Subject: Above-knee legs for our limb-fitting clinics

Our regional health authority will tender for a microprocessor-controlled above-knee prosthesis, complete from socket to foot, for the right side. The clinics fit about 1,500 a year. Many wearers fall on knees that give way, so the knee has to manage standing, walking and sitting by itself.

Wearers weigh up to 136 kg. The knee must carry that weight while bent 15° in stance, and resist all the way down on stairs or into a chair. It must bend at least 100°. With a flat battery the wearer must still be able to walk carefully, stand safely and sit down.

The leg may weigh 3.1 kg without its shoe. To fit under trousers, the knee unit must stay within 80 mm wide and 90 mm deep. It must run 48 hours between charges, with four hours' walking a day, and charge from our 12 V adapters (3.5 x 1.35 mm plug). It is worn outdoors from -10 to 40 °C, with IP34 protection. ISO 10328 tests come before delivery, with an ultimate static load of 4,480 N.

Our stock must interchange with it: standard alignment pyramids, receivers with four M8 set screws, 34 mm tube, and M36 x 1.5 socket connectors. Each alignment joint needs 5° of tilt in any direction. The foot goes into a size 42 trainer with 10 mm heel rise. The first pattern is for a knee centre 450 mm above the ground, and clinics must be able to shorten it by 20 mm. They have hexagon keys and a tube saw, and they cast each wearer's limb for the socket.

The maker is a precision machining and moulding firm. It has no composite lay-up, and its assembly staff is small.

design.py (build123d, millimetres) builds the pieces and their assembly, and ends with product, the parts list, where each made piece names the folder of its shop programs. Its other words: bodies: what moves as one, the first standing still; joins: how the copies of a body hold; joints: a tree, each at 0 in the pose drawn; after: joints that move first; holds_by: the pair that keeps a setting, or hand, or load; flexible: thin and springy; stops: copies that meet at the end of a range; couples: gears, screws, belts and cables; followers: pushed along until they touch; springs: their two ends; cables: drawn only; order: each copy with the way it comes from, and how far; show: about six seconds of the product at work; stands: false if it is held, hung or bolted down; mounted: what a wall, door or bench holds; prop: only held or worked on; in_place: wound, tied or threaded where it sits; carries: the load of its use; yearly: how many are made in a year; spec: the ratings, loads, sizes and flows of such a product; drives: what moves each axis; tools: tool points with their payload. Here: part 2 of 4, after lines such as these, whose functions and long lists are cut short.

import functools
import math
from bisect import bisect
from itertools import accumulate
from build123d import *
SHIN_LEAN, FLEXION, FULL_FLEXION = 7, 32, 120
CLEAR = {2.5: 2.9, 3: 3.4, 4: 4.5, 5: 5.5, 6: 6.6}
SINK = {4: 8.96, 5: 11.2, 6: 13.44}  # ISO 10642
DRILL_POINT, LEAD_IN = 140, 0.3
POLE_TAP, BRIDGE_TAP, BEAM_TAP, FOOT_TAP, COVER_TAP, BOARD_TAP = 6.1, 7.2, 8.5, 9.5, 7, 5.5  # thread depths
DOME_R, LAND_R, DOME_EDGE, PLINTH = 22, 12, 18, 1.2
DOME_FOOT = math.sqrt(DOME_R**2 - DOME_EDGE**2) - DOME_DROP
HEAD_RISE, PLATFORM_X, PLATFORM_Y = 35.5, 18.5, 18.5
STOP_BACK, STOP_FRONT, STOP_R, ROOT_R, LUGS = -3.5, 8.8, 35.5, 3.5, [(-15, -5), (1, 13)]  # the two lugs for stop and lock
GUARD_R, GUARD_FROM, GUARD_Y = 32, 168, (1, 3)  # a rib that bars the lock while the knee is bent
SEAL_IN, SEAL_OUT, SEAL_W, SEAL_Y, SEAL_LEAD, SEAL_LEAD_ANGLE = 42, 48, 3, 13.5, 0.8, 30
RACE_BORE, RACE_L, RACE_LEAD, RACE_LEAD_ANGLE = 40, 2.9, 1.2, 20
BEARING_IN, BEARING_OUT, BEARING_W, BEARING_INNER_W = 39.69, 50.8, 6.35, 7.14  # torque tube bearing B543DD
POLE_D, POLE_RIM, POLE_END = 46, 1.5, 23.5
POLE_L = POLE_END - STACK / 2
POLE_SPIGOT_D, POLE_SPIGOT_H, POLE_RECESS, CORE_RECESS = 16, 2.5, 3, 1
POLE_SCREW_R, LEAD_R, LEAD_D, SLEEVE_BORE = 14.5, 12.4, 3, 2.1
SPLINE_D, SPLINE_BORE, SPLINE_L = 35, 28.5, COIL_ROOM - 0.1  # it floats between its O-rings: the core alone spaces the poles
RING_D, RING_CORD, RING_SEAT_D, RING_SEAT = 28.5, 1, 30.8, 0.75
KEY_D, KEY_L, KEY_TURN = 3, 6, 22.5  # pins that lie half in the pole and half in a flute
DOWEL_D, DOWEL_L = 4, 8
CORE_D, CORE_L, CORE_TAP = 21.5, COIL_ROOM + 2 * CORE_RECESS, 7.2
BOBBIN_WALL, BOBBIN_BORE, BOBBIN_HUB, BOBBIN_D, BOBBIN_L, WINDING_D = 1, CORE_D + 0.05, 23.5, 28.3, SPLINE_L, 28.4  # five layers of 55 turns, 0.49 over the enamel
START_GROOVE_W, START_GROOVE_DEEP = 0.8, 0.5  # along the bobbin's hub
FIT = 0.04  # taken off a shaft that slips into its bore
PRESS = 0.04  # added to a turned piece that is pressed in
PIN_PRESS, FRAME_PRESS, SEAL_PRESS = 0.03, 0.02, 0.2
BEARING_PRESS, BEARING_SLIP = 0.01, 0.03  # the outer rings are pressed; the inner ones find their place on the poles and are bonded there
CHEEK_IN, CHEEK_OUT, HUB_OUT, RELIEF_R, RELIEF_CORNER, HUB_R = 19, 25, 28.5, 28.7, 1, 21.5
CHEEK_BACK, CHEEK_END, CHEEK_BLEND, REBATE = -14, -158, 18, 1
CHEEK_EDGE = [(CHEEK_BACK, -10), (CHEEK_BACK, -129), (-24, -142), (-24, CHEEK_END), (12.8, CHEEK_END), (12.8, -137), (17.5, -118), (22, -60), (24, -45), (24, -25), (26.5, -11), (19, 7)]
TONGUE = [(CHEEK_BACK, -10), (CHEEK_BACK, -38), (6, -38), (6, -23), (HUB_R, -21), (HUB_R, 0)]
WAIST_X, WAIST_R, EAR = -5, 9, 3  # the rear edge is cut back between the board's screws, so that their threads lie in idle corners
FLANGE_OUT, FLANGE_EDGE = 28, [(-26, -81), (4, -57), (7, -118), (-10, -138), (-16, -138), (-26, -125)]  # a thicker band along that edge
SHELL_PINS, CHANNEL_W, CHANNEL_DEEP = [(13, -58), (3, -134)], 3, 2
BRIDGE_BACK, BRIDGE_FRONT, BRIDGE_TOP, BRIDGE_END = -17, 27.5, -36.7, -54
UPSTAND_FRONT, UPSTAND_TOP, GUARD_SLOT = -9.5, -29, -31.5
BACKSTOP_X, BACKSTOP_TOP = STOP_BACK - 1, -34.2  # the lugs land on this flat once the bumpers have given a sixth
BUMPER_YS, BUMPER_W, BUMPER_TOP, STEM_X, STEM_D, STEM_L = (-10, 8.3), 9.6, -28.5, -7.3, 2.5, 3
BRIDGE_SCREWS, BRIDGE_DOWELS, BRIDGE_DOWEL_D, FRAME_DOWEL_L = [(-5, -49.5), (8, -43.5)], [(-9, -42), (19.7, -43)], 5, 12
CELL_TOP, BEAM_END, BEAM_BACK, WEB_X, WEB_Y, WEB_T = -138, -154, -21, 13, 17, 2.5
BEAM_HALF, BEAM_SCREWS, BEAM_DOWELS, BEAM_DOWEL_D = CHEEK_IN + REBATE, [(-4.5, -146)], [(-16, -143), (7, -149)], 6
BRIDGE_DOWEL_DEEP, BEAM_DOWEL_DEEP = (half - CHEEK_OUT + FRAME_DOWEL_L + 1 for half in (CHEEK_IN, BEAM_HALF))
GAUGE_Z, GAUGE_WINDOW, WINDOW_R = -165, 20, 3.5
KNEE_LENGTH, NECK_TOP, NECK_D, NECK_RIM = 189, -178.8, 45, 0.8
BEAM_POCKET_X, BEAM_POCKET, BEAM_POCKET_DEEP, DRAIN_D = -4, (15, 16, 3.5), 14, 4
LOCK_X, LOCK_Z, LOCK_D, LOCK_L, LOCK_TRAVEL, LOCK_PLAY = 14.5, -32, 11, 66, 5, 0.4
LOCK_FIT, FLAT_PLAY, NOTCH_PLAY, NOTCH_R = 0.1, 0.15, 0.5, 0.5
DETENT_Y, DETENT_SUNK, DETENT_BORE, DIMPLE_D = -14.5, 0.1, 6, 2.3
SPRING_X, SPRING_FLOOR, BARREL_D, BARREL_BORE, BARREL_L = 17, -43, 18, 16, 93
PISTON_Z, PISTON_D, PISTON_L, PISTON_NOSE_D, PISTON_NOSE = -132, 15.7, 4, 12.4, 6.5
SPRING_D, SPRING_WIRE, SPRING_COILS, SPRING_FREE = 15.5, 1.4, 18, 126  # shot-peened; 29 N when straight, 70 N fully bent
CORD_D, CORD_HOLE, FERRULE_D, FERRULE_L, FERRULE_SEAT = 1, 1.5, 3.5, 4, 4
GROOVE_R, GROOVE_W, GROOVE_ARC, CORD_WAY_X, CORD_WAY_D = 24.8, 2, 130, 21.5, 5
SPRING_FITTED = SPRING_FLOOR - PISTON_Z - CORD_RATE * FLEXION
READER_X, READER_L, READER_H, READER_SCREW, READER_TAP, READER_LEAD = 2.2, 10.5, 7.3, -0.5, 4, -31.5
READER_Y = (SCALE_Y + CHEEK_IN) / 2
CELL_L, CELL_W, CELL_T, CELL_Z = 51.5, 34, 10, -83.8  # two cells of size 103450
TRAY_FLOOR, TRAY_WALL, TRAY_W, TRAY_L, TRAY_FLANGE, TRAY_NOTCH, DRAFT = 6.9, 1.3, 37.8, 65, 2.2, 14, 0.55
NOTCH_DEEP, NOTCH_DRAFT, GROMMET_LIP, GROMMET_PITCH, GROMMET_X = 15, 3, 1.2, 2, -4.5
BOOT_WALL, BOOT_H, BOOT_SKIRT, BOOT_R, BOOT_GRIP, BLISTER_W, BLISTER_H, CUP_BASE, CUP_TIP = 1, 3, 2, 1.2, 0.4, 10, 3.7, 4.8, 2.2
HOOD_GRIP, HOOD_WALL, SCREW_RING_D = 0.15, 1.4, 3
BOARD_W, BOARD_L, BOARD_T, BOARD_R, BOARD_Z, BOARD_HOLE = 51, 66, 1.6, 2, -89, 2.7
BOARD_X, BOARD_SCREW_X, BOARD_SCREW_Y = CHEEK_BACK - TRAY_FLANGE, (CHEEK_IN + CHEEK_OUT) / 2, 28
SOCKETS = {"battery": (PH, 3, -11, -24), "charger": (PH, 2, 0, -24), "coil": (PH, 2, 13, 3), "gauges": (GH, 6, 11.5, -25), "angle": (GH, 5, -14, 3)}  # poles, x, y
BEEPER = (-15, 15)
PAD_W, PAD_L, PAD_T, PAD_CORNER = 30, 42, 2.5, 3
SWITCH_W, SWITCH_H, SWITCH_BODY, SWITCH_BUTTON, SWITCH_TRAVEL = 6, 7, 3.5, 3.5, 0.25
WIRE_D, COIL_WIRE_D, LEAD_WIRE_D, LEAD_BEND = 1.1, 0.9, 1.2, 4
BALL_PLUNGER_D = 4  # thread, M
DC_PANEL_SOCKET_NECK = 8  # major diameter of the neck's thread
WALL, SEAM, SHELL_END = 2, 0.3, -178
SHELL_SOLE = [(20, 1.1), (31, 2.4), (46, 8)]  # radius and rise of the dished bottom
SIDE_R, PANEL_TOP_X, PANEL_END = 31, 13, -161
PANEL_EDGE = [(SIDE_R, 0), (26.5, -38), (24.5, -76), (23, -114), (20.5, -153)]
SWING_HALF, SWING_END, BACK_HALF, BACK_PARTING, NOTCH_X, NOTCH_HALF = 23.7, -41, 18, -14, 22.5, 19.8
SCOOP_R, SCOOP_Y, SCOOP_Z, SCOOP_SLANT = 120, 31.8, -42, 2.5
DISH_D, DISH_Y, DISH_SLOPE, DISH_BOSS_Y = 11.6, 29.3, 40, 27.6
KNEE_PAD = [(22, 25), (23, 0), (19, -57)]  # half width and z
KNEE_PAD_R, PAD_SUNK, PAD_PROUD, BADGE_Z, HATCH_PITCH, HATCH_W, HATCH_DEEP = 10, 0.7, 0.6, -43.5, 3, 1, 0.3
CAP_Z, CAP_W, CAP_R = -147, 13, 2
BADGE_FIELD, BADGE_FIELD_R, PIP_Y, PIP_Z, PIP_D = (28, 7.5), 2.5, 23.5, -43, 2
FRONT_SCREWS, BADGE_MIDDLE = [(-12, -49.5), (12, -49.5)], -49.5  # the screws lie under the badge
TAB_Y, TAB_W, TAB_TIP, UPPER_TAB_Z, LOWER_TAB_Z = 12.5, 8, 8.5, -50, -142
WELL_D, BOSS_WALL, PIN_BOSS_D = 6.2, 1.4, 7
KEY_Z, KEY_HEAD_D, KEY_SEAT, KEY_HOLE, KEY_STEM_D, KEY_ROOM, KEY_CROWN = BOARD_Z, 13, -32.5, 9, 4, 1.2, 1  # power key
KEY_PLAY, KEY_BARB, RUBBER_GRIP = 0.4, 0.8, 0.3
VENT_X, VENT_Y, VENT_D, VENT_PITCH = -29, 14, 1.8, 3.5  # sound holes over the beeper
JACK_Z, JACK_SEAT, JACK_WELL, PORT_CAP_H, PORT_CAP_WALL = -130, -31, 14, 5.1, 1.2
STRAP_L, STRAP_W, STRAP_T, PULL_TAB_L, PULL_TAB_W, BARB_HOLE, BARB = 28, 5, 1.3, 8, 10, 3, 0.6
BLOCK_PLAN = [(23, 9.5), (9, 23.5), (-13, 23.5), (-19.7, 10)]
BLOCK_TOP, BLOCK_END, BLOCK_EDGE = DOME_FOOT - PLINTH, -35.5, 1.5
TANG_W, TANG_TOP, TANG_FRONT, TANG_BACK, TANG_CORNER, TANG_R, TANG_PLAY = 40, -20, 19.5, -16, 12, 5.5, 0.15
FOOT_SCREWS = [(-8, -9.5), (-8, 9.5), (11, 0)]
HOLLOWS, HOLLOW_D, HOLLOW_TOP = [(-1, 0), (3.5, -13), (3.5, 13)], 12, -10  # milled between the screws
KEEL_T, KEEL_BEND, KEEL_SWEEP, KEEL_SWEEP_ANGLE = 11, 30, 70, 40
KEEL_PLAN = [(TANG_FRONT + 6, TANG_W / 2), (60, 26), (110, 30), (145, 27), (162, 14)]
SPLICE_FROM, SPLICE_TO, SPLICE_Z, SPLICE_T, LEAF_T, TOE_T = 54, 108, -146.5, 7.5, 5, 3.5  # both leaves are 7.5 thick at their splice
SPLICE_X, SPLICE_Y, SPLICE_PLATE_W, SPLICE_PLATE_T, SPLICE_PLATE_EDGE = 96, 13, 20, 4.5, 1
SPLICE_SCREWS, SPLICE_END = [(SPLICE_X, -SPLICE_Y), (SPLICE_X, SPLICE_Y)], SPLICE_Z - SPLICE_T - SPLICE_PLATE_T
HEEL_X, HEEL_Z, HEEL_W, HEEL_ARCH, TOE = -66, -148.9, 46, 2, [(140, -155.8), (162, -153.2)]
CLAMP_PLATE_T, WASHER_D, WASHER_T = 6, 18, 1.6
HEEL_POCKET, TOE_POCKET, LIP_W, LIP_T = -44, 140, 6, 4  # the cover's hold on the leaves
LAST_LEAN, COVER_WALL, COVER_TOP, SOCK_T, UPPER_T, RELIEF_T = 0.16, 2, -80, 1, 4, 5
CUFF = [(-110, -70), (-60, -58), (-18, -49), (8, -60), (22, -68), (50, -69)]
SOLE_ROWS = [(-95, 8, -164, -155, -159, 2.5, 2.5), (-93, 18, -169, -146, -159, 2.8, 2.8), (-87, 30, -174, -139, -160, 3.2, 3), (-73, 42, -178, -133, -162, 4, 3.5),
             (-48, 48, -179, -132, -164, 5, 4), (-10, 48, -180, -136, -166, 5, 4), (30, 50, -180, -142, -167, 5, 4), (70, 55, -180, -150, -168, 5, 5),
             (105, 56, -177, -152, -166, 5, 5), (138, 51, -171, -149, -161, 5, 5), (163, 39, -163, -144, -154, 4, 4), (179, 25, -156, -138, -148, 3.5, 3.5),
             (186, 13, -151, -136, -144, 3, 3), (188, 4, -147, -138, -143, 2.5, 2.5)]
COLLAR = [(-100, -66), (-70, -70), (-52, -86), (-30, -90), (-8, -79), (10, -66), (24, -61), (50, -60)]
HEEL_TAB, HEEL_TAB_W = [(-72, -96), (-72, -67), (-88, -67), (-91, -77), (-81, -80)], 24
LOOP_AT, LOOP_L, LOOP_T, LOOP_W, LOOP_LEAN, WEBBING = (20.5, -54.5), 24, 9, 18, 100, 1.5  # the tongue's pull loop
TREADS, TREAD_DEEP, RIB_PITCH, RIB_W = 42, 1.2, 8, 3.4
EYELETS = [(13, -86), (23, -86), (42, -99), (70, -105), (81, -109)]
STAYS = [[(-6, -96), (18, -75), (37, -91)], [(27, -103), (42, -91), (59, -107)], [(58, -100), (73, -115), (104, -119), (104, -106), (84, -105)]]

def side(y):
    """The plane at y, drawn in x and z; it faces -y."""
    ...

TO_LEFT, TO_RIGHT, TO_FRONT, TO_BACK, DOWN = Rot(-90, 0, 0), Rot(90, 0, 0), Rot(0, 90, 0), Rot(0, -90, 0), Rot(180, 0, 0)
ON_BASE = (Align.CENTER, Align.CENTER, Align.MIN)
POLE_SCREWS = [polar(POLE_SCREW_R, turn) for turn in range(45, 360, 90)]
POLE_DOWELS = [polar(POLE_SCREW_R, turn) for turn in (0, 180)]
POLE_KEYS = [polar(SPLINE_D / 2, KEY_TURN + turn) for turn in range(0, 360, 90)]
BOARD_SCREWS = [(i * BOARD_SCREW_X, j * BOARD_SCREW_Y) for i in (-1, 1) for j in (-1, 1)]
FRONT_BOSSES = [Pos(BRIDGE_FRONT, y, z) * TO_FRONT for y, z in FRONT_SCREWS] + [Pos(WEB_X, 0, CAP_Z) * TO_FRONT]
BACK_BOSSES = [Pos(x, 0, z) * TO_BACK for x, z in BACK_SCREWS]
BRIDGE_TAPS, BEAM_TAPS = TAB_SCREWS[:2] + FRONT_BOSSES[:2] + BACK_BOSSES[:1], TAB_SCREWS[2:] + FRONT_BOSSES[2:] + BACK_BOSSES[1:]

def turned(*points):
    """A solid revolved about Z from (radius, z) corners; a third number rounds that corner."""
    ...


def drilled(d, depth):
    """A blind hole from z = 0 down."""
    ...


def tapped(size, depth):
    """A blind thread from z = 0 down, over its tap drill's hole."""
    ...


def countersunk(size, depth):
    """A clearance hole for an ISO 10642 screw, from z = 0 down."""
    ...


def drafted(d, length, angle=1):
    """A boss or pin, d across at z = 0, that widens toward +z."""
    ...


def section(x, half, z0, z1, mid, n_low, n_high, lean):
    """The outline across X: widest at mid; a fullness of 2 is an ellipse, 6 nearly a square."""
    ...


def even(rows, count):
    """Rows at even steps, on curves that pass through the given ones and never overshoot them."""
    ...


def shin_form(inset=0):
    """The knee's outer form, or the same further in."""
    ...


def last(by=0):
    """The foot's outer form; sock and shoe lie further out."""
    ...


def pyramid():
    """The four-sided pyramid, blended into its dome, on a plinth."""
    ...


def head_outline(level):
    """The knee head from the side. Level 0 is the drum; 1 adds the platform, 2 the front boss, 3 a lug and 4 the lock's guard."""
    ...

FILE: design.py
def make_pole():
    rim, land, seat, spigot, top = POLE_D / 2, (RACE_BORE + PRESS) / 2, (BEARING_IN - BEARING_SLIP) / 2, (POLE_SPIGOT_D - FIT) / 2, POLE_L + POLE_SPIGOT_H
    shoulder = POLE_RIM + RACE_L
    with BuildPart() as pole:
        add(turned((0, POLE_RECESS + CORE_RECESS), (CORE_D / 2, POLE_RECESS + CORE_RECESS), (CORE_D / 2, POLE_RECESS), (SPLINE_D / 2, POLE_RECESS), (SPLINE_D / 2, LEAD_IN),
                   (SPLINE_D / 2 + LEAD_IN, 0), (rim, 0), (rim, POLE_RIM), (land, POLE_RIM), (land, shoulder - 2 * LEAD_IN), (seat, shoulder),
                   (seat, POLE_L - LEAD_IN), (seat - LEAD_IN, POLE_L), (spigot, POLE_L), (spigot, top - LEAD_IN), (spigot - LEAD_IN, top), (0, top)))
        with Locations((0, 0, top)):
            add(countersunk(5, top), mode=Mode.SUBTRACT)
        with Locations(*[(x, y, POLE_L) for x, y in POLE_SCREWS]):
            add(tapped(4, POLE_TAP), mode=Mode.SUBTRACT)
        with Locations(*[(x, y, POLE_L) for x, y in POLE_DOWELS]):
            add(drilled(DOWEL_D - PIN_PRESS, DOWEL_L / 2 + 1), mode=Mode.SUBTRACT)
        with Locations(*[Pos(x, y) * DOWN for x, y in POLE_KEYS]):
            add(drilled(KEY_D - PIN_PRESS, KEY_L + 1), mode=Mode.SUBTRACT)
        with Locations((0, LEAD_R)):
            Cylinder(LEAD_D / 2, 2 * top, mode=Mode.SUBTRACT)  # the coil's leads
    return pole.part


def make_seal_race():
    # Hardened and plunge-ground, for the lip runs in iron powder
    with BuildPart() as race:
        add(turned((RACE_BORE / 2, 0), (SEAL_IN / 2, 0), (SEAL_IN / 2, RACE_L - RACE_LEAD), (SEAL_IN / 2 - RACE_LEAD * math.tan(math.radians(RACE_LEAD_ANGLE)), RACE_L), (RACE_BORE / 2, RACE_L)))
    return race.part


def make_core():
    with BuildPart() as core:
        Cylinder((CORE_D - FIT) / 2, CORE_L)
        chamfer(core.edges().filter_by(GeomType.CIRCLE), 0.5)
        with Locations(Pos(0, 0, CORE_L / 2), DOWN * Pos(0, 0, CORE_L / 2)):
            add(tapped(5, CORE_TAP), mode=Mode.SUBTRACT)
    return core.part


def bobbin_profile():
    """Half of the bobbin's section, from the bore's waist round one flange to the hub."""
    bore, rim, end = BOBBIN_BORE / 2, BOBBIN_D / 2, BOBBIN_L / 2
    return [(bore, 0), (bore + end * math.tan(math.radians(DRAFT)), end), (rim, end), (rim, end - BOBBIN_WALL + 0.15), (BOBBIN_HUB / 2, end - BOBBIN_WALL)]


def make_bobbin():
    half = bobbin_profile()
    with BuildPart() as bobbin:
        add(turned(*half, *[(r, -z) for r, z in half[:0:-1]]))
        with Locations((0, BOBBIN_HUB / 2 + 0.3, BOBBIN_L / 2)):
            Box(LEAD_D, 10, 2 * BOBBIN_WALL, align=(Align.CENTER, Align.MIN, Align.CENTER), mode=Mode.SUBTRACT)  # the leads leave here
        with Locations((0, BOBBIN_HUB / 2 - START_GROOVE_DEEP, BOBBIN_WALL - BOBBIN_L / 2)):  # the wire's start runs under the winding to the far flange, so the last layer ends at the slot
            Box(START_GROOVE_W, 10, BOBBIN_L, align=(Align.CENTER, Align.MIN, Align.MIN), mode=Mode.SUBTRACT)
    return bobbin.part


def make_winding():
    with BuildPart() as winding:
        Cylinder(WINDING_D / 2, BOBBIN_L - 2 * BOBBIN_WALL)
        Cylinder(BOBBIN_HUB / 2, BOBBIN_L, mode=Mode.SUBTRACT)
    return winding.part


# ---- Frame ----
def cheek_outline():
    with BuildSketch() as outline:
        Polygon(*CHEEK_EDGE, align=None)
        fillet(outline.vertices().filter_by_position(Axis.Y, CELL_TOP, CHEEK_EDGE[-2][1]), CHEEK_BLEND)
        fillet(outline.vertices().filter_by(lambda v: v.X < CHEEK_BACK - 9 or v.Y < CHEEK_END + 1), 5)
        Circle(HUB_R)
        fillet(outline.vertices().filter_by(lambda v: abs(math.hypot(v.X, v.Y) - HUB_R) < 0.01), 6)
        with Locations((WAIST_X, BOARD_Z)):
            RectangleRounded(3 * WAIST_R, 2 * (BOARD_SCREW_Y - EAR), WAIST_R, align=(Align.MAX, Align.CENTER), mode=Mode.SUBTRACT)
    return outline.sketch


def flange_outline():
    with BuildSketch() as outline:
        Polygon(*FLANGE_EDGE[::-1], align=None)
        fillet(outline.vertices(), 5)
    return outline.sketch


def hub_outline():
    """The thick part of a cheek, round the axis and down over the bridge."""
    with BuildSketch() as outline:
        Polygon(*TONGUE, align=None)
        Circle(HUB_R)
        fillet(outline.vertices().filter_by(lambda v: v.Y < -12), 5.5)
        add(cheek_outline(), mode=Mode.INTERSECT)
    return outline.sketch


@functools.cache
def make_left_cheek():
    with BuildPart() as cheek:
        extrude(side(CHEEK_IN) * cheek_outline(), CHEEK_IN - CHEEK_OUT)
        extrude(side(CHEEK_OUT) * hub_outline(), CHEEK_OUT - HUB_OUT)
        extrude(side(CHEEK_OUT) * (flange_outline() & cheek_outline()), FLANGE_OUT - CHEEK_OUT, dir=(0, 1, 0))
        with Locations(TO_LEFT):  # room for the head; the pole is screwed to its floor
            add(turned((0, CHEEK_IN), (RELIEF_R, CHEEK_IN), (RELIEF_R, POLE_END, RELIEF_CORNER), (0, POLE_END)), mode=Mode.SUBTRACT)
        with Locations((0, CHEEK_IN, CELL_TOP)):  # the load cell bears on this shoulder
            Box(60, REBATE, 30, align=(Align.CENTER, Align.MIN, Align.MAX), mode=Mode.SUBTRACT)
        with BuildSketch(side(HUB_OUT)):
            Circle(POLE_SPIGOT_D / 2)
            with Locations((LOCK_X, LOCK_Z)):
                Circle(LOCK_D / 2)
            for places, d in ((POLE_DOWELS, DOWEL_D), (BRIDGE_DOWELS, BRIDGE_DOWEL_D), (BEAM_DOWELS, BEAM_DOWEL_D)):
                with Locations(*places):
                    Circle(d / 2)
            with Locations(*SHELL_PINS):
                Circle((DOWEL_D - PIN_PRESS) / 2)
            with Locations((0, -LEAD_R), (0, READER_LEAD)):
                Circle(LEAD_D / 2)
        extrude(amount=HUB_OUT - CHEEK_IN, mode=Mode.SUBTRACT)
        with BuildSketch(side(HUB_OUT)):  # channel for the leads of coil and reader
            SlotCenterPoint((0, -LEAD_R - 15), (0, -LEAD_R), CHANNEL_W)
        extrude(amount=CHANNEL_DEEP, mode=Mode.SUBTRACT)
        for size, y, places in ((4, HUB_OUT, POLE_SCREWS), (4, CHEEK_OUT, BRIDGE_SCREWS), (6, CHEEK_OUT, BEAM_SCREWS)):
            with Locations(*[Pos(x, y, z) * TO_LEFT for x, z in places]):
                add(countersunk(size, 10), mode=Mode.SUBTRACT)
        with Locations(*[Pos(CHEEK_BACK, BOARD_SCREW_X, BOARD_Z + z) * TO_BACK for z in (-BOARD_SCREW_Y, BOARD_SCREW_Y)]):
            add(tapped(2.5, BOARD_TAP), mode=Mode.SUBTRACT)
    return cheek.part


def make_right_cheek():
    return mirror(make_left_cheek(), Plane.XZ)


def bridge_outline():
    """The bridge from the side; the slope at the back meets the head's platform in full flexion."""
    slope = lambda x: (x * math.cos(math.radians(FULL_FLEXION)) + PLATFORM_X) / -math.sin(math.radians(FULL_FLEXION))
    crest = (-PLATFORM_X - UPSTAND_TOP * math.sin(math.radians(FULL_FLEXION))) / math.cos(math.radians(FULL_FLEXION))
    return [(BRIDGE_BACK, BRIDGE_END), (BRIDGE_FRONT, BRIDGE_END), (BRIDGE_FRONT, BRIDGE_TOP), (BACKSTOP_X, BRIDGE_TOP), (BACKSTOP_X, BACKSTOP_TOP), (UPSTAND_FRONT, BACKSTOP_TOP),
            (UPSTAND_FRONT, UPSTAND_TOP), (crest, UPSTAND_TOP), (BRIDGE_BACK, slope(BRIDGE_BACK))]


def on_both_faces(places, half):
    """Places on the two side faces of a cross member; z points outward."""
    return [Pos(x, y * half, z) * way for x, z in places for y, way in ((1, TO_LEFT), (-1, TO_RIGHT))]


def make_bridge():
    with BuildPart() as bridge:
        with BuildSketch(Plane.XZ):
            Polygon(*bridge_outline(), align=None)
        extrude(amount=CHEEK_IN, both=True)
        with Locations((0, GUARD_Y[0] - NOTCH_PLAY, GUARD_SLOT)):
            Box(60, GUARD_Y[1] - GUARD_Y[0] + 2 * NOTCH_PLAY, 10, align=(Align.CENTER, Align.MIN, Align.MIN), mode=Mode.SUBTRACT)
        with Locations(*[(STEM_X, y, BACKSTOP_TOP) for y in BUMPER_YS]):
            add(drilled(STEM_D, STEM_L + 0.5), mode=Mode.SUBTRACT)
        with Locations(*on_both_faces(BRIDGE_SCREWS, CHEEK_IN)):
            add(tapped(4, BRIDGE_TAP), mode=Mode.SUBTRACT)
        with Locations(*on_both_faces(BRIDGE_DOWELS, CHEEK_IN)):
            add(drilled(BRIDGE_DOWEL_D - FRAME_PRESS, BRIDGE_DOWEL_DEEP), mode=Mode.SUBTRACT)
        with Locations((SPRING_X, 0, 0)):
            add(turned((0, BRIDGE_END), (BARREL_D / 2 + FIT + LEAD_IN, BRIDGE_END), (BARREL_D / 2 + FIT, BRIDGE_END + LEAD_IN), (BARREL_D / 2 + FIT, SPRING_FLOOR),
                       (0, SPRING_FLOOR)), mode=Mode.SUBTRACT)
        with BuildSketch(Plane.XY.offset(BRIDGE_TOP)):
            for x, y, d in ((LOCK_X, DETENT_Y, BALL_PLUNGER_D), (READER_SCREW, READER_Y, CLEAR[2.5]), (CORD_WAY_X, 0, CORD_WAY_D)):
                with Locations((x, y)):
                    Circle(d / 2)
        extrude(amount=BRIDGE_END - BRIDGE_TOP, mode=Mode.SUBTRACT)
        with Locations((LOCK_X, DETENT_Y, BRIDGE_END)):
            Cylinder(CLEAR[4] / 2, DETENT_BORE, align=ON_BASE, mode=Mode.SUBTRACT)
        with Locations(*BRIDGE_TAPS):
            add(tapped(3, COVER_TAP), mode=Mode.SUBTRACT)
    return bridge.part


def load_cell_outline():
    with BuildSketch() as outline:
        Polygon((WEB_X, CELL_TOP), (BEAM_BACK, CELL_TOP), (BEAM_BACK, BEAM_END), (-WEB_X, BEAM_END), (-WEB_X, NECK_TOP), (WEB_X, NECK_TOP), align=None)
        with Locations((0, GAUGE_Z)):
            RectangleRounded(2 * (WEB_X - WEB_T), GAUGE_WINDOW, WINDOW_R, mode=Mode.SUBTRACT)
    return outline.sketch


def load_cell_body():
    dome = -KNEE_LENGTH - DOME_FOOT
    with BuildPart() as cell:
        extrude(Plane.XZ * load_cell_outline(), BEAM_HALF, both=True)
        with Locations((0, -BEAM_HALF, BEAM_END), (0, BEAM_HALF, BEAM_END)):
            Box(60, 2 * (BEAM_HALF - WEB_Y), 40, align=(Align.CENTER, Align.CENTER, Align.MAX), mode=Mode.SUBTRACT)
        add(turned((0, dome), (DOME_EDGE, dome), (NECK_D / 2, NECK_TOP - NECK_RIM), (NECK_D / 2, NECK_TOP), (0, NECK_TOP)))
    return cell.part


def beam_pocket():
    with BuildSketch(Plane.XY.offset(CELL_TOP)) as pocket:
        with Locations((BEAM_POCKET_X, 0)):
            RectangleRounded(*BEAM_POCKET)
    return pocket.sketch


def make_load_cell():
    # Two webs with gauges tell heel load from toe load; the lower pyramid is one with them. Ti-6Al-4V, forged and annealed before it is cut
    with BuildPart() as cell:
        add(load_cell_body())
        with Locations(Pos(0, 0, -KNEE_LENGTH) * DOWN):
            add(pyramid())
        with Locations(*on_both_faces(BEAM_SCREWS, BEAM_HALF)):
            add(tapped(6, BEAM_TAP), mode=Mode.SUBTRACT)
        with Locations(*on_both_faces(BEAM_DOWELS, BEAM_HALF)):  # the dowels carry the shin's moment, 2.5 kN each
            add(drilled(BEAM_DOWEL_D - FRAME_PRESS, BEAM_DOWEL_DEEP), mode=Mode.SUBTRACT)
        with Locations(*BEAM_TAPS):
            add(tapped(3, COVER_TAP), mode=Mode.SUBTRACT)
        extrude(beam_pocket(), -BEAM_POCKET_DEEP, mode=Mode.SUBTRACT)
        with Locations((BEAM_POCKET_X, 0, GAUGE_Z)):
            Cylinder(DRAIN_D / 2, GAUGE_WINDOW, align=ON_BASE, mode=Mode.SUBTRACT)
    return cell.part


def make_bumper():
    # 55 Shore D; its face follows the lug and the lug's root
    with BuildPart() as bumper:
        with BuildSketch(Plane.XZ):
            with Locations((UPSTAND_FRONT, BACKSTOP_TOP)):
                Rectangle(STOP_BACK - UPSTAND_FRONT, BUMPER_TOP - BACKSTOP_TOP, align=Align.MIN)
            add(head_outline(3), mode=Mode.SUBTRACT)
        extrude(amount=BUMPER_W / 2, both=True)
        with BuildSketch(Plane.XY.offset(BACKSTOP_TOP)):
            with Locations((UPSTAND_FRONT, 0)):
                Rectangle(STOP_BACK - UPSTAND_FRONT, BUMPER_W, align=(Align.MIN, Align.CENTER))
        extrude(amount=BUMPER_TOP - BACKSTOP_TOP, taper=DRAFT, mode=Mode.INTERSECT)
        with Locations((STEM_X, 0, BACKSTOP_TOP)):
            add(turned((0, 0), ((STEM_D + RUBBER_GRIP) / 2, 0), (STEM_D / 2 + 0.1, 0.5 - STEM_L), (STEM_D / 2 - LEAD_IN, -STEM_L), (0, -STEM_L)))
    return bumper.part


# ---- Lock and extension assist ----
NOTCH_TURN = math.degrees(math.atan2(LOCK_X, -LOCK_Z))
NOTCH_FLOOR = math.hypot(LOCK_X, LOCK_Z) - STOP_R - LOCK_PLAY
NOTCHES = [(right - NOTCH_PLAY + LOCK_TRAVEL / 2, left + NOTCH_PLAY + LOCK_TRAVEL / 2) for right, left in LUGS]
FLAT_L = 2 * CHEEK_IN + LOCK_TRAVEL
DIMPLES = [DETENT_Y + way * LOCK_TRAVEL / 2 for way in (-1, 1)]


def lock_notch(start, end):
    with BuildPart() as notch:
        with Locations((0, -NOTCH_FLOOR, start)):
            Box(2 * LOCK_D, LOCK_D, end - start, align=(Align.CENTER, Align.MAX, Align.MIN))
        fillet(notch.faces().sort_by(Axis.Y)[-1].edges(), NOTCH_R)
    return notch.part


def make_lock_pin():
    # The lugs swing through its notches; pushed across, it stands in their way.
    # While the knee is bent, a lug or the guard behind it stands in a notch, so it can be pushed only when the knee is straight. It runs greased.
    r, end, flat = (LOCK_D - LOCK_FIT) / 2, LOCK_L / 2, LOCK_Z - BRIDGE_TOP
    with BuildPart() as pin:
        add(turned((0, -end), (r, -end, 1.5), (r, end, 1.5), (0, end)))
        with Locations((0, flat - FLAT_PLAY, 0)):  # clears the bridge, which keeps it from turning; its ends are the stops
            Box(LOCK_D, LOCK_D, FLAT_L, align=(Align.CENTER, Align.MIN, Align.CENTER), mode=Mode.SUBTRACT)
        with Locations(Rot(0, 0, -NOTCH_TURN)):
            add([lock_notch(*span) for span in NOTCHES], mode=Mode.SUBTRACT)
        with Locations(*[Pos(0, flat, z) * TO_RIGHT for z in DIMPLES]):
            Cone(DIMPLE_D / 2, 0, DIMPLE_D / 2, align=ON_BASE, mode=Mode.SUBTRACT)
    return pin.part


def make_spring_barrel():
    with BuildPart() as barrel:
        with BuildSketch():
            Circle(BARREL_D / 2)
            Circle(BARREL_BORE / 2, mode=Mode.SUBTRACT)
        extrude(amount=BARREL_L)
    return barrel.part


def make_spring_piston():
    hole, nose, body, pocket = CORD_HOLE / 2, PISTON_NOSE_D / 2, PISTON_D / 2, FERRULE_SEAT / 2
    with BuildPart() as piston:
        add(turned((hole, PISTON_NOSE), (nose - 0.8, PISTON_NOSE), (nose, PISTON_NOSE - 0.8), (nose, 0), (body, 0), (body, 0.5 - PISTON_L), (body - 0.5, -PISTON_L),
                   (pocket, -PISTON_L), (pocket, FERRULE_L - PISTON_L), (hole, FERRULE_L - PISTON_L)))
    return piston.part


def make_extension_spring():
    with BuildPart() as spring:
        with BuildSketch():
            Circle(SPRING_D / 2)
            Circle(SPRING_D / 2 - SPRING_WIRE, mode=Mode.SUBTRACT)
        extrude(amount=SPRING_FITTED)
    return spring.part


# ---- Battery carrier and board ----
TRAY_DEEP, GROMMET_SEAT = TRAY_FLOOR - CHEEK_BACK, TRAY_WALL + 0.2 - TRAY_L / 2


def tray_room():
    """The cells' pocket, from the floor up to the board."""
    with BuildPart() as room:
        with BuildSketch():
            RectangleRounded(TRAY_W - 2 * TRAY_WALL, TRAY_L - 2 * TRAY_WALL, 1)
        extrude(amount=TRAY_WALL - TRAY_DEEP - TRAY_FLANGE, taper=DRAFT)
        with BuildSketch(Plane.XY.offset(-TRAY_DEEP - TRAY_FLANGE)):  # two ribs that the cells stand on
            with GridLocations(CELL_W - 10, 0, 2, 1):
                with Locations((0, CELL_Z - BOARD_Z - CELL_L / 2 - 0.3)):
                    Rectangle(1.4, 12, align=(Align.CENTER, Align.MAX))
        extrude(amount=TRAY_DEEP - 2, taper=DRAFT, mode=Mode.SUBTRACT)
    return room.part


def tray_body():
    with BuildPart() as body:
        with BuildSketch(Plane.XY.offset(-TRAY_FLANGE)):
            RectangleRounded(TRAY_W, TRAY_L, TRAY_WALL + 1)
        extrude(amount=-TRAY_DEEP, taper=DRAFT)
        with BuildSketch():
            RectangleRounded(BOARD_W, BOARD_L, BOARD_R)
        extrude(amount=-TRAY_FLANGE)
    return body.part


def tray_cuts():
    """Screw holes, and the notch that the cells' leads leave by."""
    with BuildPart() as cuts:
        with BuildSketch():
            with Locations(*BOARD_SCREWS):
                Circle(CLEAR[2.5] / 2)
        extrude(amount=-TRAY_FLANGE)
        with BuildSketch():
            with Locations((0, -TRAY_L / 2)):
                Rectangle(TRAY_NOTCH, 8)
        extrude(amount=-NOTCH_DEEP, taper=NOTCH_DRAFT)
    return cuts.part


def tray_ring_seats():
    return [Pos(x, y, RING_SEAT - TRAY_FLANGE) * DOWN * drafted(SCREW_RING_D + 2 * RING_CORD, RING_SEAT) for x, y in BOARD_SCREWS]


def make_cell_carrier():
    with BuildPart() as carrier:
        add(tray_body())
        add(tray_room(), mode=Mode.SUBTRACT)
        add(tray_cuts(), mode=Mode.SUBTRACT)
        add(tray_ring_seats(), mode=Mode.SUBTRACT)
    return carrier.part


def make_lead_grommet():
    # Squeezed into the notch by the board; it sits on the pack's three leads and lifts out with them
    with BuildPart() as grommet:
        for over, thick in ((0.1, GROMMET_SEAT + BOARD_L / 2 - BOOT_GRIP), (GROMMET_LIP, -GROMMET_LIP)):
            with BuildSketch(side(GROMMET_SEAT)):
                Trapezoid(TRAY_NOTCH + 2 * over, NOTCH_DEEP + over, 90 - NOTCH_DRAFT, rotation=180, align=(Align.CENTER, Align.MIN))
            extrude(amount=thick)
        with BuildSketch(side(GROMMET_SEAT)):
            with Locations((0, BOARD_X - GROMMET_X)):
                with GridLocations(GROMMET_PITCH, 0, 3, 1):
                    Circle(WIRE_D / 2 + 0.05)
        extrude(amount=3, both=True, mode=Mode.SUBTRACT)
    return grommet.part


def boot_form(wall=0):
    """The board cover's inside, or with a wall its outside: a blister over the beeper, a cup over the switch, a hood over each plug."""
    with BuildPart() as form:
        with BuildSketch(Plane.XY.offset(-BOOT_SKIRT)):
            RectangleRounded(BOARD_W + 2 * (wall - BOOT_GRIP), BOARD_L + 2 * (wall - BOOT_GRIP), BOARD_R + wall - BOOT_GRIP)
        extrude(amount=BOOT_SKIRT + BOARD_T + BOOT_H + wall)
        fillet(form.edges().group_by(Axis.Z)[-1], BOOT_R + wall)
        with BuildSketch(Plane.XY.offset(BOARD_T)):
            with Locations(BEEPER):
                RectangleRounded(BLISTER_W + 2 * wall, BLISTER_W + 2 * wall, 0.5 + wall)
        extrude(amount=BLISTER_H + wall)
        with Locations((0, 0, BOARD_T)):
            add(turned((0, 0), (CUP_BASE + wall, 0), (CUP_BASE + wall, BLISTER_H + wall / 2), (CUP_TIP + wall / 2, SWITCH_H + wall), (0, SWITCH_H + wall)))
        over = 2 * ((HOOD_WALL if wall else 0) - HOOD_GRIP)
        for (pitch, ends, deep, high, _), poles, x, y in SOCKETS.values():
            with Locations((x, y, BOARD_T)):
                Box(pitch * poles + ends + over, deep + over, high + wall, align=ON_BASE)
    return form.part


def plug_outline(kind, poles, less=0):
    pitch, ends, deep, *_ = kind
    with BuildSketch() as outline:
        Rectangle(pitch * poles + ends - 1.76 - 2 * less, deep - 1.2 - 2 * less)
        Rectangle(pitch - 0.2 - 2 * less, deep / 2 - less, align=(Align.CENTER, Align.MIN))  # its key
    return outline.sketch


def make_board_cover():
    # Stretched over the board and the carrier's flange, it keeps splashes off board and cells; the beeper sounds through its skin.
    # Each plug, potted at the back, is pushed in through a window that grips it all round.
    with BuildPart() as cover:
        add(boot_form(BOOT_WALL))
        add(boot_form(), mode=Mode.SUBTRACT)
        with BuildSketch():
            for kind, poles, x, y in SOCKETS.values():
                with Locations((x, y)):
                    add(plug_outline(kind, poles, HOOD_GRIP))
        extrude(amount=2 * SWITCH_H, mode=Mode.SUBTRACT)
    return cover.part


def make_cell_pad():
    with BuildPart() as pad:
        with BuildSketch():
            RectangleRounded(PAD_W, PAD_L, PAD_CORNER)
        extrude(amount=PAD_T)
    return pad.part


def make_main_board():
    with BuildPart() as board:
        with BuildSketch():
            RectangleRounded(BOARD_W, BOARD_L, BOARD_R)
            with Locations(*BOARD_SCREWS):
                Circle(BOARD_HOLE / 2, mode=Mode.SUBTRACT)
        extrude(amount=BOARD_T)
    return board.part


# ---- Covers ----
@functools.cache
def shell_body(inset=0):
    """The knee's form with its dished bottom and the scoops behind the lock."""
    with BuildPart() as body:
        add(shin_form(inset))
        with BuildSketch(Plane.XZ):
            with BuildLine():
                rise = [(r, SHELL_END + inset + z) for r, z in SHELL_SOLE]
                Line((0, SHELL_END + inset), rise[0])
                ThreePointArc(*rise)
                Polyline(rise[-1], (rise[-1][0], SHELL_END - 10), (0, SHELL_END - 10), (0, SHELL_END + inset))
            make_face()
        revolve(axis=Axis.Z, mode=Mode.SUBTRACT)
        with Locations(*[Rot(0, 0, way * SCOOP_SLANT) * Pos(0, way * (SCOOP_Y - inset + SCOOP_R), SCOOP_Z) * TO_FRONT for way in (-1, 1)]):
            Cylinder(SCOOP_R, 60, mode=Mode.SUBTRACT)
    return body.part

def panel_outline(shift=0):
    """From the side: all that lies ahead of the seam between side shell and front panel."""
    top = (PANEL_TOP_X, math.sqrt(SIDE_R**2 - PANEL_TOP_X**2))
    with BuildSketch() as outline:
        with BuildLine():
            RadiusArc(top, PANEL_EDGE[0], SIDE_R)
            seam = Spline(*PANEL_EDGE, tangents=((0, -1), (-0.07, -1)))
            corner = TangentArc(PANEL_EDGE[-1], (PANEL_EDGE[-1][0] + 7, PANEL_END), tangent=seam % 1)
            Polyline(corner @ 1, (60, PANEL_END - 1), (60, 45), (PANEL_TOP_X, 45), top)
        make_face()
    return outline.sketch.moved(Pos(shift, shift))


def side_shell_gaps():
    """What the left shell leaves to the front panel, the back panel, the head's swing and the load cell."""
    with BuildPart() as gaps:
        extrude(side(-1) * panel_outline(-SEAM), 45, dir=(0.012, 1, 0.012))
        with BuildSketch(Plane.YZ.offset(PANEL_TOP_X + 5)):
            Polygon((-1, SWING_END - 0.5), (SWING_HALF, SWING_END), (SWING_HALF, 45), (-1, 45), align=None)
        extrude(amount=-70)
        with BuildSketch(Plane.XY.offset(SWING_END + 5)):
            Polygon((-50, -1), (WEB_X + 1.4, -1), (WEB_X + 1, BACK_HALF), (-50, BACK_HALF), align=None)
        extrude(amount=-150)
        add(side_shell_fittings(), mode=Mode.SUBTRACT)
    return gaps.part


def side_shell_fittings():
    """Inside the left shell: two bosses for the cheek's pins, two slotted tabs and the boss round the lock."""
    with BuildPart() as fittings:
        with Locations(*[Pos(x, CHEEK_OUT, z) * TO_LEFT for x, z in SHELL_PINS]):
            add(drafted(PIN_BOSS_D, 10))
            Cylinder(DOWEL_D / 2 + 0.05, 10, align=ON_BASE, mode=Mode.SUBTRACT)
        with Locations(Pos(LOCK_X, DISH_BOSS_Y, LOCK_Z) * TO_LEFT):
            add(drafted(DISH_D + 3, 8, 25))
        for x, z, way in ((BRIDGE_BACK, UPPER_TAB_Z, -1), (WEB_X, LOWER_TAB_Z, 1)):
            with BuildSketch(side(TAB_TIP)):
                with Locations((x + way * WALL / 2, z)):
                    Rectangle(WALL - 0.15, TAB_W)
            extrude(amount=-26, taper=-DRAFT)
            with BuildSketch(Plane.YZ.offset(x)):
                with Locations((TAB_Y - 5, z)):
                    SlotCenterToCenter(10, CLEAR[3])
            extrude(amount=2 * WALL, both=True, mode=Mode.SUBTRACT)
    return fittings.part


def lock_dish():
    flare = 8 * math.tan(math.radians(DISH_SLOPE))
    return Pos(LOCK_X, 0, LOCK_Z) * TO_LEFT * turned((0, CHEEK_OUT), (DISH_D / 2, CHEEK_OUT), (DISH_D / 2, DISH_Y), (DISH_D / 2 + flare, DISH_Y + 8), (0, DISH_Y + 8))


@functools.cache
def side_shell_room():
    return shell_body(WALL) - side_shell_fittings()


@functools.cache
def make_left_shell():
    with BuildPart() as shell:
        add(shell_body())
        split(bisect_by=side(SEAM / 2), keep=Keep.BOTTOM)
        add(side_shell_room(), mode=Mode.SUBTRACT)
        add(side_shell_gaps(), mode=Mode.SUBTRACT)
        add(lock_dish(), mode=Mode.SUBTRACT)
    return shell.part


def make_right_shell():
    return mirror(make_left_shell(), Plane.XZ)


def pad_prism(play=0):
    """The knee pad's outline from the front, drawn out along x."""
    with BuildPart() as prism:
        with BuildSketch(Plane.YZ.offset(NOTCH_X + 1)) as outline:
            Polygon(*[(way * (y + play), z + math.copysign(play, z)) for way in (1, -1) for y, z in KNEE_PAD[::-way]], align=None)
            fillet(outline.vertices().group_by(Axis.Y)[0], KNEE_PAD_R)
            fillet(outline.vertices().group_by(Axis.Y)[-1], KNEE_PAD_R / 2)
        extrude(amount=25)
    return prism.part


def cap_prism(play=0):
    with BuildPart() as prism:
        with BuildSketch(Plane.YZ.offset(WEB_X)):
            with Locations((0, CAP_Z)):
                RectangleRounded(CAP_W + 2 * play, CAP_W + 2 * play, CAP_R)
        extrude(amount=25)
    return prism.part


def screw_well():
    """An M3 head's well and hole in a boss that ends at z = 0."""
    return turned((0, -1), (CLEAR[3] / 2, -1), (CLEAR[3] / 2, WALL), (WELL_D / 2, WALL), (WELL_D / 2 + 0.35, WALL + 20), (0, WALL + 20))


KEY_PLACE, JACK_PLACE = Pos(KEY_SEAT, 0, KEY_Z) * TO_BACK, Pos(JACK_SEAT, 0, JACK_Z) * TO_BACK


def front_panel_region():
    with BuildPart() as region:
        extrude(Plane.XZ * panel_outline(SEAM), 40, both=True)
        with BuildSketch(Plane.XY) as notch:  # the socket receiver stands here when the knee is straight
            Polygon((0, -NOTCH_HALF - 1), (NOTCH_X, -NOTCH_HALF), (NOTCH_X, NOTCH_HALF), (0, NOTCH_HALF + 1), align=None)
            fillet(notch.vertices().group_by(Axis.X)[-1], 5)
        extrude(amount=50, mode=Mode.SUBTRACT)
        with Locations(*FRONT_BOSSES[2:]):
            add(drafted(WELL_D + 2 * BOSS_WALL + 1, 12))
    return region.part


def front_panel_room():
    return shin_form(WALL) - [place * drafted(WELL_D + 2 * BOSS_WALL, 16) for place in FRONT_BOSSES]


def front_panel_recesses():
    """Seats of knee pad, badge and cap, the pip at each side, the three screw wells and the hole for the badge's barb."""
    pips = [Pos(NOTCH_X, y, PIP_Z) * TO_FRONT * drafted(PIP_D, 10) for y in (-PIP_Y, PIP_Y)]
    seats = [prism - shin_form(PAD_SUNK) for prism in (pad_prism(0.1), cap_prism(0.2), *pips)]
    return seats + [place * screw_well() for place in FRONT_BOSSES] + [badge_place() * Pos(0, 0, -0.5) * drafted(BARB_HOLE, 4)]


def badge_place():
    """Inside the front panel, behind the badge's middle."""
    inside = max(spot.X for spot, _ in shin_form(WALL).find_intersection_points(Axis((0, 0, BADGE_MIDDLE), (1, 0, 0))))
    return Pos(inside, 0, BADGE_MIDDLE) * TO_FRONT


def barb(length):
    """A rubber stem that is pushed through a wall and catches behind it, at z = 0."""
    stem = BARB_HOLE / 2
    return turned((0, -2.2), (stem - 0.5, -2.2), (stem + BARB, -0.5), (stem + BARB, -0.1), (stem, -0.1), (stem, length), (0, length))


def make_front_panel():
    with BuildPart() as panel:
        add(shin_form())
        add(front_panel_region(), mode=Mode.INTERSECT)
        add(front_panel_room(), mode=Mode.SUBTRACT)
        for recess in front_panel_recesses():
            add(recess, mode=Mode.SUBTRACT)
    return panel.part


def pad_grooves():
    """The slanted grip texture."""
    with BuildPart() as grooves:
        with BuildSketch(Plane.YZ.offset(NOTCH_X)):
            with Locations(*[(0, BADGE_Z + k * HATCH_PITCH * math.sqrt(2)) for k in range(-3, 20)]):
                Rectangle(80, HATCH_W, rotation=45)
            with Locations((0, BADGE_Z + 2)):
                Trapezoid(2 * KNEE_PAD[-1][0] - 2, KNEE_PAD[0][1] - BADGE_Z - 5, 91.5, align=(Align.CENTER, Align.MIN), mode=Mode.INTERSECT)
        extrude(amount=25)
        add(shin_form(HATCH_DEEP - PAD_PROUD), mode=Mode.SUBTRACT)
    return grooves.part


def pad_face():
    """All that lies behind the knee pad's face."""
    with BuildPart() as face:
        add(pad_prism())
        split(bisect_by=Plane.XY.offset(BADGE_Z + SEAM))
        add(shin_form(-PAD_PROUD), mode=Mode.INTERSECT)
        add(pad_grooves(), mode=Mode.SUBTRACT)
    return face.part


def make_knee_pad():
    with BuildPart() as pad:
        add(pad_face())
        add(shin_form(PAD_SUNK), mode=Mode.SUBTRACT)
    return pad.part


def badge_face():
    """All that lies behind the badge's face, with its sunk field."""
    with BuildPart() as field:
        with BuildSketch(Plane.YZ.offset(NOTCH_X)):
            with Locations((0, BADGE_MIDDLE)):
                RectangleRounded(*BADGE_FIELD, BADGE_FIELD_R)
        extrude(amount=25)
        add(shin_form(HATCH_DEEP - PAD_PROUD), mode=Mode.SUBTRACT)
    with BuildPart() as face:
        add(pad_prism())
        split(bisect_by=Plane.XY.offset(BADGE_Z - SEAM), keep=Keep.BOTTOM)
        add(shin_form(-PAD_PROUD), mode=Mode.INTERSECT)
        add(field.part, mode=Mode.SUBTRACT)
    return face.part


def badge_seat():
    return shin_form(PAD_SUNK) - [cap_stem(place, 3.8) for place in FRONT_BOSSES[:2]] - badge_place() * barb(WALL)


def make_badge():
    # Pulls off the front panel's two upper screws, so that the covers come off unharmed
    with BuildPart() as badge:
        add(badge_face())
        add(badge_seat(), mode=Mode.SUBTRACT)
    return badge.part


def cap_stem(place=FRONT_BOSSES[2], tip=6.5):
    """A hollow stem that grips in a screw's well."""
    return place * turned((1.8, tip), (WELL_D / 2 - 0.3, tip), (WELL_D / 2 + 0.1 + RUBBER_GRIP, tip + 0.7), (WELL_D / 2 + 0.2 + RUBBER_GRIP, 16), (1.6, 16))


def make_screw_cap():
    with BuildPart() as cap:
        add(cap_prism())
        add(shin_form(-PAD_PROUD / 2), mode=Mode.INTERSECT)
        add(shin_form(PAD_SUNK) - cap_stem(), mode=Mode.SUBTRACT)
    return cap.part


def back_panel_region():
    with BuildPart() as region:
        with BuildSketch(Plane.YZ.offset(BACK_PARTING)):
            with Locations((0, SWING_END - 0.8)):
                Rectangle(2 * (BACK_HALF - 2 * SEAM), -SHELL_END, align=(Align.CENTER, Align.MAX))
        extrude(amount=-25, taper=-1)
    return region.part


def back_panel_room():
    bosses = [place * drafted(WELL_D + 2 * BOSS_WALL, 18) for place in BACK_BOSSES]
    pads = [place * Pos(0, 0, -WALL) * drafted(d + 2 * BOSS_WALL, 10, 3) for place, d in ((KEY_PLACE, KEY_HEAD_D + 1), (JACK_PLACE, JACK_WELL))]
    return shell_body(WALL) - bosses - pads


def back_panel_recesses():
    """Screw wells, sound holes, the hole for the port cap's strap, and the seats and holes of the power key and the charging socket."""
    seats = [place * turned((0, -WALL - 1), (hole / 2, -WALL - 1), (hole / 2, 0), (d / 2, 0), (d / 2 + 0.4, 8), (0, 8))
             for place, d, hole in ((KEY_PLACE, KEY_HEAD_D + 0.4, KEY_HOLE), (JACK_PLACE, JACK_WELL, DC_PANEL_SOCKET_NECK + 0.2))]
    vents = [Pos(VENT_X, VENT_Y, BOARD_Z + BEEPER[1] + k * VENT_PITCH) * TO_BACK * drafted(VENT_D, 8) for k in (-1, 0, 1)]
    return [place * screw_well() for place in BACK_BOSSES] + seats + vents + [JACK_PLACE * Pos(-STRAP_L, 0, WALL) * drafted(BARB_HOLE, 5)]


def make_back_panel():
    # Carries the power key and the charging socket
    with BuildPart() as panel:
        add(shell_body())
        add(back_panel_region(), mode=Mode.INTERSECT)
        add(back_panel_room(), mode=Mode.SUBTRACT)
        for recess in back_panel_recesses():
            add(recess, mode=Mode.SUBTRACT)
    return panel.part


def make_power_key():
    # A clear cap over the status light; its crown gives under a finger
    rim, hole, stem = KEY_HEAD_D / 2, KEY_HOLE / 2, KEY_STEM_D / 2
    tip = KEY_SEAT - BOARD_X + BOARD_T + SWITCH_H + BOOT_WALL + KEY_PLAY
    with BuildPart() as key:
        add(turned((0, tip), (stem - 0.2, tip), (stem, KEY_ROOM), (hole - 1, KEY_ROOM), (hole - 1, -WALL - 1.2), (hole - 0.2, -WALL - 1.2), (hole + KEY_BARB, -WALL - 0.3), (hole + KEY_BARB, -WALL),
                   (hole + RUBBER_GRIP, -WALL), (hole + RUBBER_GRIP, 0), (rim, 0), (rim, KEY_ROOM + KEY_CROWN, KEY_CROWN), (0, KEY_ROOM + KEY_CROWN)))
    return key.part


def make_port_cap():
    # Keeps rain out of the charging socket with one thin bead; it peels off by its tab and hangs on its strap
    skirt, bead = JACK_WELL / 2 - 0.1, JACK_WELL / 2 + RUBBER_GRIP
    with BuildPart() as cap:
        with BuildSketch(Plane.XY.offset(PORT_CAP_H)):
            Circle(JACK_WELL / 2 + 1)
            SlotCenterPoint((-STRAP_L / 2, 0), (0, 0), STRAP_W)
            RectangleRounded(JACK_WELL / 2 + PULL_TAB_L, PULL_TAB_W, 3, align=(Align.MIN, Align.CENTER))
        extrude(amount=STRAP_T)
        add(turned((skirt - PORT_CAP_WALL, 0), (skirt - 0.2, 0), (skirt, 0.6), (bead, 1.2), (skirt, 1.8), (skirt + 0.1, PORT_CAP_H), (skirt - PORT_CAP_WALL - 0.1, PORT_CAP_H)))
        with Locations((-STRAP_L, 0, PORT_CAP_H - WALL - 0.2)):
            add(barb(WALL + 0.2))
    return cap.part


# ---- Foot ----
def block_outline():
    return BLOCK_PLAN + [(x, -y) for x, y in BLOCK_PLAN[::-1]]


def tang_outline(play=0, back=-40):
    """The keel's end, and the pocket that takes it."""
    half = [(TANG_FRONT + play, TANG_W / 2 - TANG_CORNER + play / 2), (TANG_FRONT - TANG_CORNER + play / 2, TANG_W / 2 + play), (back, TANG_W / 2 + play)]
    with BuildSketch() as outline:
        Polygon(*half, *[(x, -y) for x, y in half[::-1]], align=None)
        fillet(outline.vertices().filter_by_position(Axis.X, 0, 40), TANG_R + play)
    return outline.sketch


def block_hollows():
    return [Pos(place) * turned((0, BLOCK_END), (HOLLOW_D / 2, BLOCK_END), (HOLLOW_D / 2, HOLLOW_TOP, 2), (0, HOLLOW_TOP)) for place in HOLLOWS]


def foot_block():
    with BuildPart() as block:
        with BuildSketch(Plane.XY.offset(BLOCK_END)) as plan:
            Polygon(*block_outline(), align=None)
            fillet(plan.vertices(), 3)
        extrude(amount=BLOCK_TOP - BLOCK_END)
        fillet(block.faces().sort_by(Axis.Z)[-1].edges(), BLOCK_EDGE)
        add(block_hollows(), mode=Mode.SUBTRACT)
    return block.part


def make_foot_adapter():
    # Ti-6Al-4V, forged and annealed before it is cut: it yields at 830 MPa and tires over 500.
    # Dome and screws share toe-off, 160 N m, which raises 225 MPa in the pyramid's root, and 740 at the ultimate test load.
    with BuildPart() as adapter:
        add(foot_block())
        add(pyramid())
        extrude(Plane.XY.offset(TANG_TOP) * tang_outline(TANG_PLAY), BLOCK_END - TANG_TOP, mode=Mode.SUBTRACT)
        with Locations(*[Pos(x, y, TANG_TOP) * DOWN for x, y in FOOT_SCREWS]):
            add(tapped(6, FOOT_TAP), mode=Mode.SUBTRACT)
    return adapter.part


def make_keel_clamp():
    # Squeezes the keel against the adapter; toe load pulls 2.6 kN on each rear screw
    with BuildPart() as plate:
        extrude(tang_outline(back=TANG_BACK), CLAMP_PLATE_T)
        with Locations(*[Pos(x, y) * DOWN for x, y in FOOT_SCREWS]):
            add(countersunk(6, CLAMP_PLATE_T), mode=Mode.SUBTRACT)
    return plate.part


def make_keel():
    # The C-shaped leaf of a carbon foot
    # It leaves the adapter level, not slanting, as the pocket is milled square to the pyramid
    with BuildPart() as keel:
        with BuildSketch(Plane.XZ):
            with BuildLine():
                ends = []
                for off, thick, tip in ((0, 0, 0), (KEEL_T, SPLICE_T, TOE_T)):
                    arm = Line((TANG_FRONT, TANG_TOP - off), (TANG_BACK, TANG_TOP - off))
                    bend = JernArc(arm @ 1, arm % 1, KEEL_BEND - off, 90)
                    swept = JernArc(bend @ 1, bend % 1, KEEL_SWEEP - off, KEEL_SWEEP_ANGLE)
                    Spline(swept @ 1, (SPLICE_FROM, SPLICE_Z + thick), tangents=(swept % 1, (1, 0)))
                    Line((SPLICE_FROM, SPLICE_Z + thick), (SPLICE_TO + 2, SPLICE_Z + thick))
                    ends.append(Spline((SPLICE_TO + 2, SPLICE_Z + thick), *[(x, z + tip) for x, z in TOE], tangents=((1, 0), (1, 0.2))) @ 1)
                Line(*ends)
                Line((TANG_FRONT, TANG_TOP), (TANG_FRONT, TANG_TOP - KEEL_T))
            make_face()
        extrude(amount=40, both=True)
        plan = [(-60, KEEL_PLAN[0][1]), *KEEL_PLAN]
        with BuildSketch():
            Polygon(*[(x, -y) for x, y in plan], *plan[::-1], align=None)
        extrude(amount=-170, mode=Mode.INTERSECT)
        with BuildSketch():  # the tang
            Rectangle(60, 60, align=(Align.MIN, Align.CENTER))
            add(tang_outline(), mode=Mode.SUBTRACT)
        extrude(amount=BLOCK_END - 5, mode=Mode.SUBTRACT)
        for places, z in ((FOOT_SCREWS, TANG_TOP), (SPLICE_SCREWS, SPLICE_Z)):
            with Locations(*[(x, y, z) for x, y in places]):
                Cylinder(CLEAR[6] / 2, 2 * KEEL_T, mode=Mode.SUBTRACT)
    return keel.part


def heel_plan():
    with BuildSketch() as plan:
        Polygon((HEEL_X, HEEL_W / 2), (HEEL_X, -HEEL_W / 2), (SPLICE_TO, -KEEL_PLAN[2][1] + 1), (SPLICE_TO, KEEL_PLAN[2][1] - 1), align=None)
        fillet(plan.vertices().group_by(Axis.X)[0], HEEL_W / 2 - 3)
    return plan.sketch


def make_heel_leaf():
    # One body weight on the heel, 145 N m where the leaves meet, raises 300 MPa in both and pries 1.75 kN on each screw, 42 further on
    with BuildPart() as leaf:
        with BuildSketch(Plane.XZ):
            with BuildLine():
                for heel, arch, splice in ((0, 0, SPLICE_Z - SPLICE_T), (LEAF_T, (LEAF_T + SPLICE_T) / 2, SPLICE_Z)):
                    Line((HEEL_X, HEEL_Z + heel), (HEEL_POCKET, HEEL_Z + heel))
                    Spline((HEEL_POCKET, HEEL_Z + heel), (0, HEEL_Z + HEEL_ARCH + arch), (SPLICE_FROM - 8, splice), tangents=((1, 0), (1, 0)))
                    Line((SPLICE_FROM - 8, splice), (SPLICE_TO, splice))
                Line((HEEL_X, HEEL_Z), (HEEL_X, HEEL_Z + LEAF_T))
                Line((SPLICE_TO, SPLICE_Z - SPLICE_T), (SPLICE_TO, SPLICE_Z))
            make_face()
        extrude(amount=40, both=True)
        extrude(heel_plan(), -170, mode=Mode.INTERSECT)
        with Locations(*[(x, y, SPLICE_Z) for x, y in SPLICE_SCREWS]):
            Cylinder(CLEAR[6] / 2, 2 * SPLICE_T, mode=Mode.SUBTRACT)
    return leaf.part


def make_splice_plate():
    # Takes the screws' heads and spreads their pull over the heel leaf, so that no countersink cuts its fibres
    with BuildPart() as plate:
        with BuildSketch():
            SlotCenterToCenter(2 * SPLICE_Y, SPLICE_PLATE_W, rotation=90)
        extrude(amount=SPLICE_PLATE_T)
        fillet(plate.edges().group_by(Axis.Z)[0], SPLICE_PLATE_EDGE)
        with Locations(*[Pos(0, y) * DOWN for _, y in SPLICE_SCREWS]):
            add(countersunk(6, SPLICE_PLATE_T), mode=Mode.SUBTRACT)
    return plate.part


def foot_room():
    """The cover's inside: a slot takes the keel's toe, and the heel leaf snaps into a pocket under a lip."""
    with BuildPart() as holds:
        with Locations((HEEL_POCKET, 0, HEEL_Z + LEAF_T + LIP_T)):
            Box(50, 100, 30, align=(Align.MAX, Align.CENTER, Align.MAX))
        with BuildSketch(Plane.XY.offset(HEEL_Z + LEAF_T)):
            offset(heel_plan(), -LIP_W)
        extrude(amount=LIP_T, taper=-30, mode=Mode.SUBTRACT)
        extrude(Plane.XY.offset(HEEL_Z) * heel_plan(), LEAF_T, mode=Mode.SUBTRACT)
        with Locations((TOE_POCKET, 0, TOE[-1][1] + LEAF_T + LIP_T - 1)):
            Box(50, 100, 30, align=(Align.MIN, Align.CENTER, Align.MAX))
        add(make_keel(), mode=Mode.SUBTRACT)
    return last(-COVER_WALL) - holds.part


def make_foot_cover():
    with BuildPart() as cover:
        add(last())
        add(foot_room(), mode=Mode.SUBTRACT)
        split(bisect_by=Plane.XY.offset(COVER_TOP), keep=Keep.BOTTOM)
    return cover.part


def above(points):
    """All that lies over a curve drawn from the side."""
    with BuildPart() as part:
        with BuildSketch(Plane.XZ):
            with BuildLine():
                Spline(*points)
                Polyline(points[-1], (points[-1][0], 0), (points[0][0], 0), points[0])
            make_face()
        extrude(amount=70, both=True)
    return part.part


def make_sock():
    with BuildPart() as sock:
        add(last(SOCK_T))
        add(last(), mode=Mode.SUBTRACT)
        add(above(CUFF), mode=Mode.SUBTRACT)
    return sock.part


def make_shoe_upper():
    with BuildPart() as upper:
        with BuildSketch(Plane.XZ) as relief:  # eyelet stays, and the ribs along the quarter
            for stay in STAYS:
                Polygon(*stay, align=None)
            fillet(relief.vertices(), 2)
            with Locations(*EYELETS):
                Circle(2, mode=Mode.SUBTRACT)
            for x in range(-50, 160, RIB_PITCH):
                high = 29 - abs(x - 15) / 8
                with Locations((x, max(-130 - (x + 50) / 6, -149) + high / 2)):
                    Ellipse(high / 2, RIB_W / 2, rotation=68)
        extrude(amount=70, both=True)
        add(last(RELIEF_T), mode=Mode.INTERSECT)
        add(last(UPPER_T))
        add(above(COLLAR), mode=Mode.SUBTRACT)
        with BuildSketch(Plane.XZ) as tab:
            Polygon(*HEEL_TAB, align=None)
            fillet(tab.vertices(), 3)
        extrude(amount=HEEL_TAB_W / 2, both=True)
        add(last(SOCK_T), mode=Mode.SUBTRACT)
        with BuildSketch(Plane.XZ):
            with Locations(LOOP_AT):
                SlotOverall(LOOP_L, LOOP_T, rotation=LOOP_LEAN)
                SlotOverall(LOOP_L - 2 * WEBBING, LOOP_T - 2 * WEBBING, rotation=LOOP_LEAN, mode=Mode.SUBTRACT)
        extrude(amount=LOOP_W / 2, both=True)
    return upper.part


def make_shoe_sole():
    rows = even(SOLE_ROWS, 4 * TREADS)
    grooves = [TREAD_DEEP * (k % 4 == 2 and 8 < k < len(rows) - 8) for k in range(len(rows))]
    with BuildPart() as sole:
        add(Solid.make_loft([section(x, half - deep, bottom + deep, *rest, 0) for (x, half, bottom, *rest), deep in zip(rows, grooves)], ruled=True))
        add(last(UPPER_T), mode=Mode.SUBTRACT)
    return sole.part


# ---- Bought parts ----
def keyed(screw, across, top, deep):
    """A screw with its hexagon socket."""
    with BuildPart() as part:
        add(screw)
        with BuildSketch(Plane.XY.offset(top)):
            RegularPolygon(across / 2, 6, major_radius=False)
        extrude(amount=-deep, mode=Mode.SUBTRACT)
    return part.part


def shank(size, length):
    return [(0, -length), (0.4 * size, -length), (size / 2, 0.1 * size - length)]


def make_countersunk_screw(size, length):
    return keyed(turned(*shank(size, length), (size / 2, (size - SINK[size]) / 2), (SINK[size] / 2, 0), (0, 0)), {4: 2.5, 5: 3, 6: 4}[size], 0, 0.4 * size)


def make_cap_screw(length, size=5, head=8.5, key=4):
    return keyed(turned(*shank(size, length), (size / 2, 0), (head / 2, 0), (head / 2, size, 0.1 * size), (0, size)), key, size, size / 2)


def make_button_screw(size, length):
    head, high, key = {2.5: (4.7, 1.4, 1.5), 3: (5.7, 1.65, 2)}[size]
    return keyed(turned(*shank(size, length), (size / 2, 0), (head / 2, 0), (head / 2, 0.25), (0.4 * head, 0.62 * high), (key / 2 + 0.3, high), (0, high)), key, high, 0.6 * high)
